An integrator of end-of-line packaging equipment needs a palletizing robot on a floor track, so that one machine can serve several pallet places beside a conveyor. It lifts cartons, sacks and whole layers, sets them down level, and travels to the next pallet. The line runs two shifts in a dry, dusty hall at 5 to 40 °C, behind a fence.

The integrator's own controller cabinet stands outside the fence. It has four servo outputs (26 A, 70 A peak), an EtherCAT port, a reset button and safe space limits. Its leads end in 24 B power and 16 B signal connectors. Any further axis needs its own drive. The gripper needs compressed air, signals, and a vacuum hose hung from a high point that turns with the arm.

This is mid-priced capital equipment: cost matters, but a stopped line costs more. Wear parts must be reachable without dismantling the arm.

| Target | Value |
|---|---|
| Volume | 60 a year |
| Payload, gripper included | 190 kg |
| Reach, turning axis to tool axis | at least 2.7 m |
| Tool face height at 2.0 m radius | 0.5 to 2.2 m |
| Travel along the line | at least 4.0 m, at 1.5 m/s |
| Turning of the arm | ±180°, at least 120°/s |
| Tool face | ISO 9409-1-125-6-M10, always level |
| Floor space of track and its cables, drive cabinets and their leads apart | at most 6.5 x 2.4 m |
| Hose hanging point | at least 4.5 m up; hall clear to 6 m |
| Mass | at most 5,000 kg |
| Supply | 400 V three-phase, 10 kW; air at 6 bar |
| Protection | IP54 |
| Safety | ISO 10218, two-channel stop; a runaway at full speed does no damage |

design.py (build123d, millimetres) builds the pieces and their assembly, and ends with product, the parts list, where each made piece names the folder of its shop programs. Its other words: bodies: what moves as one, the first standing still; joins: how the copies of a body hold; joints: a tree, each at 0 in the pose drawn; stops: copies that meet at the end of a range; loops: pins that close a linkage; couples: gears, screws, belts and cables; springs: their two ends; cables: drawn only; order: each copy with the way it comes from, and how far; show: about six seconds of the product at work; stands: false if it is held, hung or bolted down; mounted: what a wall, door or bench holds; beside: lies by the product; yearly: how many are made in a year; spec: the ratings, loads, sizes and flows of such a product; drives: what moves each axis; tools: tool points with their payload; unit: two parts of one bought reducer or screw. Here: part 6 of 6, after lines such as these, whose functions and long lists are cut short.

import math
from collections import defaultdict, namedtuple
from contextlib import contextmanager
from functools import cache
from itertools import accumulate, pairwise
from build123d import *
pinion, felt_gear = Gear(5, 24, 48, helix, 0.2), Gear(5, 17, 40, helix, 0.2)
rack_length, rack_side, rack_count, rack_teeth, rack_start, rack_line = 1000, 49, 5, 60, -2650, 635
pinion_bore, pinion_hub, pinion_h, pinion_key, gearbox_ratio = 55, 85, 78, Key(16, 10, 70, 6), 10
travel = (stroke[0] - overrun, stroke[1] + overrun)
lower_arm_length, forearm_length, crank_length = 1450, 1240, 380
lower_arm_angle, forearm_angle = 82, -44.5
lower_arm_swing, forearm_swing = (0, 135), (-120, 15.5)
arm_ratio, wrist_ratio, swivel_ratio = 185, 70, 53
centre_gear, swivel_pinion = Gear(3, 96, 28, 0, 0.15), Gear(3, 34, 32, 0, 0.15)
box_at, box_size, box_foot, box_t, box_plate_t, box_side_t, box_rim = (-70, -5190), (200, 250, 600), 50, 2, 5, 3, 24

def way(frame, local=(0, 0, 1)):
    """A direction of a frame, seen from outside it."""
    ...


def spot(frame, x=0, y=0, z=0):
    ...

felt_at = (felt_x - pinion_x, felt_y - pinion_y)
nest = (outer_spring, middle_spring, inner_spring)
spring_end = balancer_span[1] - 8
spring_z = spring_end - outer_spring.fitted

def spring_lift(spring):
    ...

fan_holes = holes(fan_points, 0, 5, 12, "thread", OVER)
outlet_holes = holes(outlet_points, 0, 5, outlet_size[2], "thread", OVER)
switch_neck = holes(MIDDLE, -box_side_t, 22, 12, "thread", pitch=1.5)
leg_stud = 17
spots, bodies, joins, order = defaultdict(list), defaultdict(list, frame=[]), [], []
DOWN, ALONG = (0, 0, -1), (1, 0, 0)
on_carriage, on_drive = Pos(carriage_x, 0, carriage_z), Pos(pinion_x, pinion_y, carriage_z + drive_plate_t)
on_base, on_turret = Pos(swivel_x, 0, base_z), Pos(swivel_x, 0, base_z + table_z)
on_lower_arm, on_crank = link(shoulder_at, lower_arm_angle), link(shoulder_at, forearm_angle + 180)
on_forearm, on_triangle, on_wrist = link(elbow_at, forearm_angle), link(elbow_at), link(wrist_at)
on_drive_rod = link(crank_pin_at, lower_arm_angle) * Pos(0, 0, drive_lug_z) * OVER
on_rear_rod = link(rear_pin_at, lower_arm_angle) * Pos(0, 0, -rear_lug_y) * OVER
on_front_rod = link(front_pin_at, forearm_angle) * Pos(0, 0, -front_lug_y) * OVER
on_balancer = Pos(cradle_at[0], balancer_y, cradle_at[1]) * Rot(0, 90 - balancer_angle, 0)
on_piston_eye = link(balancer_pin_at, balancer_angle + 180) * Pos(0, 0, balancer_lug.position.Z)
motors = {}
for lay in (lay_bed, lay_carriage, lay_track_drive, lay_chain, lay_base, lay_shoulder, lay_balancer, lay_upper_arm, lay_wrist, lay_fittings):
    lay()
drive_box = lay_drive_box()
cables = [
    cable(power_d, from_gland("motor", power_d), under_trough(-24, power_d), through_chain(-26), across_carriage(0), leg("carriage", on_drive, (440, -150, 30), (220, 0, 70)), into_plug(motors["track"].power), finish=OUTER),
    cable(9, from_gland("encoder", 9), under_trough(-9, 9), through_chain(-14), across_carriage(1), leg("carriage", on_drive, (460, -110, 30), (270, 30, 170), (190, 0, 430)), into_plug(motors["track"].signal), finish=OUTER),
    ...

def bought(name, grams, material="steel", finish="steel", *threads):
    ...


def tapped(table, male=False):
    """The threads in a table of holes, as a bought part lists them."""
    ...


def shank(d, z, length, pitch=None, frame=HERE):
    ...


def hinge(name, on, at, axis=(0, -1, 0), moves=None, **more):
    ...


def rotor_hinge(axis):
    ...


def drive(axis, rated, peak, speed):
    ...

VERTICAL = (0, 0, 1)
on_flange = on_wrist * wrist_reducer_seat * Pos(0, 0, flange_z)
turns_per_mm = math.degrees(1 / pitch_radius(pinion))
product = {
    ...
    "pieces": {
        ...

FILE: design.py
        "Tool socket": bought("M12 panel socket, 12 pins, 24 V 1.5 A", 25, "brass", "nickel", shank(16, 0, 14, 1.5)),
        "Air plug": bought("blanking plug for a 10 mm push-in union", 4, "PBT", "black plastic"),
        "Air port": bought("push-in bulkhead union for 10 mm tube", 45, "brass", "nickel", shank(16, 0, 22, 1.5)),
        "Servo drive": bought("servo drive 400 V 26 A, 70 A peak, with EtherCAT, two-channel safe torque off, overtravel inputs, brake output and a chopper for an outside resistor", 5200, "aluminium", "black plastic"),
        "Braking resistor": bought("braking resistor 27 ohm 1200 W, 21 kW peak, sealed, in a touch guard, with thermal cut-out", 4500, "steel", "zinc steel"),
        "Power supply": bought("power supply 400 V to 24 V 5 A, fused", 750, "aluminium", "aluminium"),
        "Contactor": bought("contactor 400 V 32 A with motor fuse and mirror contact, coil 24 V", 600, "PA6", "#d8d8d8 plastic"),
        "Filter fan": bought("twin filter fan 24 V 6 W", 520, "PBT", "black plastic", tapped(fan_holes)),

        "Outlet filter": bought("outlet air filter 140 x 140 with mat", 90, "PP", "grey plastic", tapped(outlet_holes)),
        "Main switch": bought("main switch 400 V 32 A", 90, "PA6", "black plastic", shank(22, 0, box_side_t + 10, 1.5)),
        "Main switch block": bought("main switch 400 V 32 A", 130, "PA6", "grey plastic", tapped(switch_neck)),
        "Stop button": bought("latching emergency stop button, four contacts, 24 V", 50, "PA6", "#c0281e plastic", shank(22, 0, box_side_t + 10, 1.5)),
        "Stop button block": bought("latching emergency stop button, four contacts, 24 V", 60, "PA6", "grey plastic", tapped(switch_neck)),
        "Safety relay": bought("safety relay 24 V, PL e, two channels, monitored reset, force-guided contacts: two instant, three delayed 0.5 s", 350, "PA6", "#e2c81e plastic"),
        "Cable gland": bought("cable gland M25 x 1.5 with sealing insert", 55, "brass", "nickel", shank(25, 0, 9, 1.5)),
        "Earth lug": bought("ring cable lug M6 for 4 mm2, DIN 46234", 2, "copper", "nickel"),
        "Lock washer M6": bought("serrated lock washer 6.4, DIN 6798 A", 0.35, "steel", "zinc steel"),
        "Mast plug": bought("ribbed tube plug 60", 24, "rubber", "white rubber"),
        "Hose hanger": bought("pipe clamp for a 60.3 tube, with eye and M8 screw", 210, "steel", "zinc steel"),
        "Mast clamp": bought("heavy pipe clamp for 60.3, DIN 3015-2 group 6, half of its ribbed body", 110, "PP", "black plastic"),
        "Clamp plate": bought("cover plate of a heavy pipe clamp, DIN 3015-2 group 6", 385, "steel", "zinc steel"),
        "Stud M16x50": {"bought": "ROD M16x50"},
        "Balancer plug": bought("ribbed tube plug 50, black", 18, "rubber", "black rubber"),
        "Box leg": bought("machine foot 44 x 50 with anchor ear and M10 stud", 120, "PA6", "grey plastic", shank(10, leg_stud, leg_stud)),
    },
    "bodies": bodies,
    "joins": joins,
    "joints": [
        {"name": "track", "type": "slide", "on": "frame", "moves": "carriage", "at": spot(on_carriage), "axis": list(ALONG), "range": list(travel)},
        hinge("pinion", "carriage", on_drive, VERTICAL),
        hinge("felt gear", "carriage", on_drive * Pos(*felt_at), VERTICAL),
        hinge("swivel", "carriage", on_turret, VERTICAL, "turret", range=[-180, 180]),
        hinge("centre gear", "turret", on_turret, VERTICAL),
        # Each has its whole range, but the controller also keeps the elbow between 25 and 161 degrees, where its links are clear; "after" names one such pose
        hinge("shoulder", "turret", on_lower_arm, moves="lower arm", range=[angle - lower_arm_angle for angle in lower_arm_swing], after={"crank": -19.5 - forearm_angle}),
        hinge("crank", "turret", on_crank, range=[angle - forearm_angle for angle in forearm_swing], after={"shoulder": 34.8 - lower_arm_angle}),
        hinge("elbow", "lower arm", on_forearm, moves="forearm"),
        hinge("drive rod", "crank", on_drive_rod),
        hinge("triangle", "forearm", on_triangle),
        hinge("rear rod", "turret", on_rear_rod),
        hinge("wrist", "forearm", on_wrist),
        hinge("front rod", "triangle", on_front_rod),
        hinge("balancer", "turret", on_balancer),
        {"name": "piston", "type": "slide", "on": "balancer", "moves": "piston", "at": spot(on_balancer), "axis": way(on_balancer)},
        hinge("flange", "wrist", on_flange, VERTICAL, range=[-360, 360]),
        *map(rotor_hinge, motors),
    ],
    "loops": [
        {"between": ["drive rod", "forearm"], "at": spot(on_drive_rod, lower_arm_length), "axis": [0, -1, 0]},
        {"between": ["rear rod", "triangle"], "at": spot(on_rear_rod, lower_arm_length), "axis": [0, -1, 0]},
        {"between": ["front rod", "wrist"], "at": spot(on_front_rod, forearm_length), "axis": [0, -1, 0]},
        {"between": ["piston", "lower arm"], "at": spot(on_piston_eye), "axis": [0, -1, 0]},
    ],
    "couples": [
        # Pinion and felt gear run on all five lengths of rack; the last one is named
        {"follows": "pinion", "drive": "track", "ratio": -turns_per_mm, "between": ["Pinion-1", f"Rack-{rack_count}"]},
        {"follows": "felt gear", "drive": "track", "ratio": -turns_per_mm * pinion.teeth / felt_gear.teeth, "between": ["Felt gear-1", f"Rack-{rack_count}"]},
        {"follows": "track rotor", "drive": "pinion", "ratio": gearbox_ratio, "between": ["Gearbox sun-1", "Gearbox carrier-1"], "unit": True},
        {"follows": "centre gear", "drive": "swivel", "ratio": -swivel_ratio, "between": ["Swivel reducer sleeve-1", "Swivel reducer carrier-1"], "unit": True},
        {"follows": "swivel rotor", "drive": "centre gear", "ratio": -centre_gear.teeth / swivel_pinion.teeth, "between": ["Swivel pinion-1", "Centre gear-1"]},
        {"follows": "shoulder rotor", "drive": "shoulder", "ratio": -arm_ratio, "between": ["Arm input gear-1", "Arm reducer carrier-1"], "unit": True},
        {"follows": "crank rotor", "drive": "crank", "ratio": arm_ratio, "between": ["Arm input gear-2", "Arm reducer carrier-2"], "unit": True},
        {"follows": "flange rotor", "drive": "flange", "ratio": wrist_ratio, "between": ["Wrist input gear-1", "Wrist reducer carrier-1"], "unit": True},
    ],
    # Here the buffers begin to give; when they are home, the leading blocks are still 5 mm short of the rails' ends.
    "stops": [{"joint": "track", "at": travel[1], "between": ["Buffer rod-3", "Stop post-1"]}, {"joint": "track", "at": travel[0], "between": ["Buffer rod-1", "Stop post-4"]}],
    "springs": [{"copy": f"{name} spring-1", "from": ["piston", spot(on_balancer, z=spring_z + spring_lift(spring))], "to": ["balancer", spot(on_balancer, z=spring_end - spring_lift(spring))]} for name, spring in zip(("Outer", "Middle", "Inner"), nest)],
    # With 190 kg, the level lower arm asks 8.4 kN m. The balancer leaves the shoulder 4.3 at most, and its brake holds 13.3.
    # The windings reach each axis's top speed within 365 V. That speed is for short moves: without pause a motor gives its rated torque to 1500 rpm.
    # The track's peak is that of its gearbox.
    "drives": [drive("track", 5200, 11000, 1500), drive("swivel", 4400, 11000, 140), drive("shoulder", 5500, 14400, 145), drive("crank", 5500, 14400, 145), drive("flange", 550, 1400, 420)],
    "tools": [{"on": "Tool flange-1", "at": spot(on_flange), "payload_kg": 190}],
    # Rails: 400 V three-phase mains, 16 A, from the lockable switch of the arm's controller, through the box's own switch (for repairs) and contactor to the servo drive; 24 V 5 A from the supply for
    # the safety relay, the contactor's coil, the fan, the grease pump, the limit switches and the track's brake; 5 V from the drives for the encoders,
    # which the backup board's cells hold at 2.8 V when power is off (the track's: a cell in its drive). The cells are changed with the power on.
    # Track motor (26 A, 68 A peak) and its brake: servo drive, 16 mm cable through the chain. Its encoder: 9 mm cable beside it.
    # Braking resistor (28 A peak): the drive's chopper, 11 mm cable; its cut-out opens the drive's enable.
    # The servo drive takes its set points from the arm's controller, and gives back position and state, over EtherCAT: the green cable to the coupling under the trough.
    # Arm motors (3 x 26 A, 68 A peak; 8 A, 20 A peak) and their brakes: the arm's controller, whose cabinet is left out; from its plug under the trough
    # a 30 mm cable through the chain to the lower base plug, then 16 mm to each large motor and 10 to the flange's. Their encoders: a 14 mm cable to the upper base plug, then 8 mm each.
    # The gripper's 24 V and signals take the same way, and an 8 mm cable to the socket under the wrist.
    # Stop: two channels, each through the stop button and the controller's stop contacts (pendant, fence gate), to the safety relay. It has the drive brake at once,
    # and after 0.5 s drops safe torque off, brake and contactor. It closes again only if the contactor has opened, and only on the reset button of the arm's controller, outside the fence.
    # The stop button's other two contacts stop the arm's controller; both ways and the reset run in one 9 mm cable.
    # The box stands outside the fence, beside the arm's controller and beyond the tool's reach; nothing on it is worked to start the robot.
    # Overtravel switches: the servo drive's inputs, each barring its own direction, so that the carriage can be driven back off it. Home switch: a third input.
    # Fan: 24 V. Earth: mains core to a stud on the mounting plate; wires to hood, side, bed and servo drive, and from the drives to each motor's socket as a core of its cable.
    # Turret and wrist have it from their motors, lower arm and forearm by a wire across the joint. Each cable is drawn as one line, whatever its cores
    # Air, 6 bar: two 10 mm hoses from the inlets in a stand of the trough through the chain to the base's unions; five lines from there to those under the wrist,
    # three of them spare. Grease: pump, distributor, a line to each block and to the felt gear.
    "cables": cables,
    "order": order,
    "show": [
        {"move": {"shoulder": -28, "crank": -8}, "seconds": 0.8},
        {"move": {"shoulder": 0, "crank": 35}, "seconds": 0.7},
        {"move": {"track": -2400, "swivel": 90, "flange": -90}, "seconds": 1.8},
        {"move": {"shoulder": -40, "crank": -12}, "seconds": 0.8},
        {"move": {"shoulder": 0, "crank": 25}, "seconds": 0.6},
        {"move": {"track": 0, "swivel": 0, "flange": 0, "crank": 0}, "seconds": 1.8},
    ],
    "stands": False,
    "mounted": [name for piece in ("Trough stand", "Floor plate") for name in bodies["frame"] if name.startswith(piece)],
    "beside": drive_box,  # a cabinet of its own, 4.5 m from the bed; its three feet are anchored to the same floor
    # The grams below are a low estimate: arm, track, trough, mast and drive box add up to about 4,200 kg.
    # It works inside a fence. IP54 is that of motors, gear rooms and filters; the rack and the hollows of the links are open
    "spec": {"grams": 3800000, "volts": 400, "watts": 10000, "ip": 54},
}
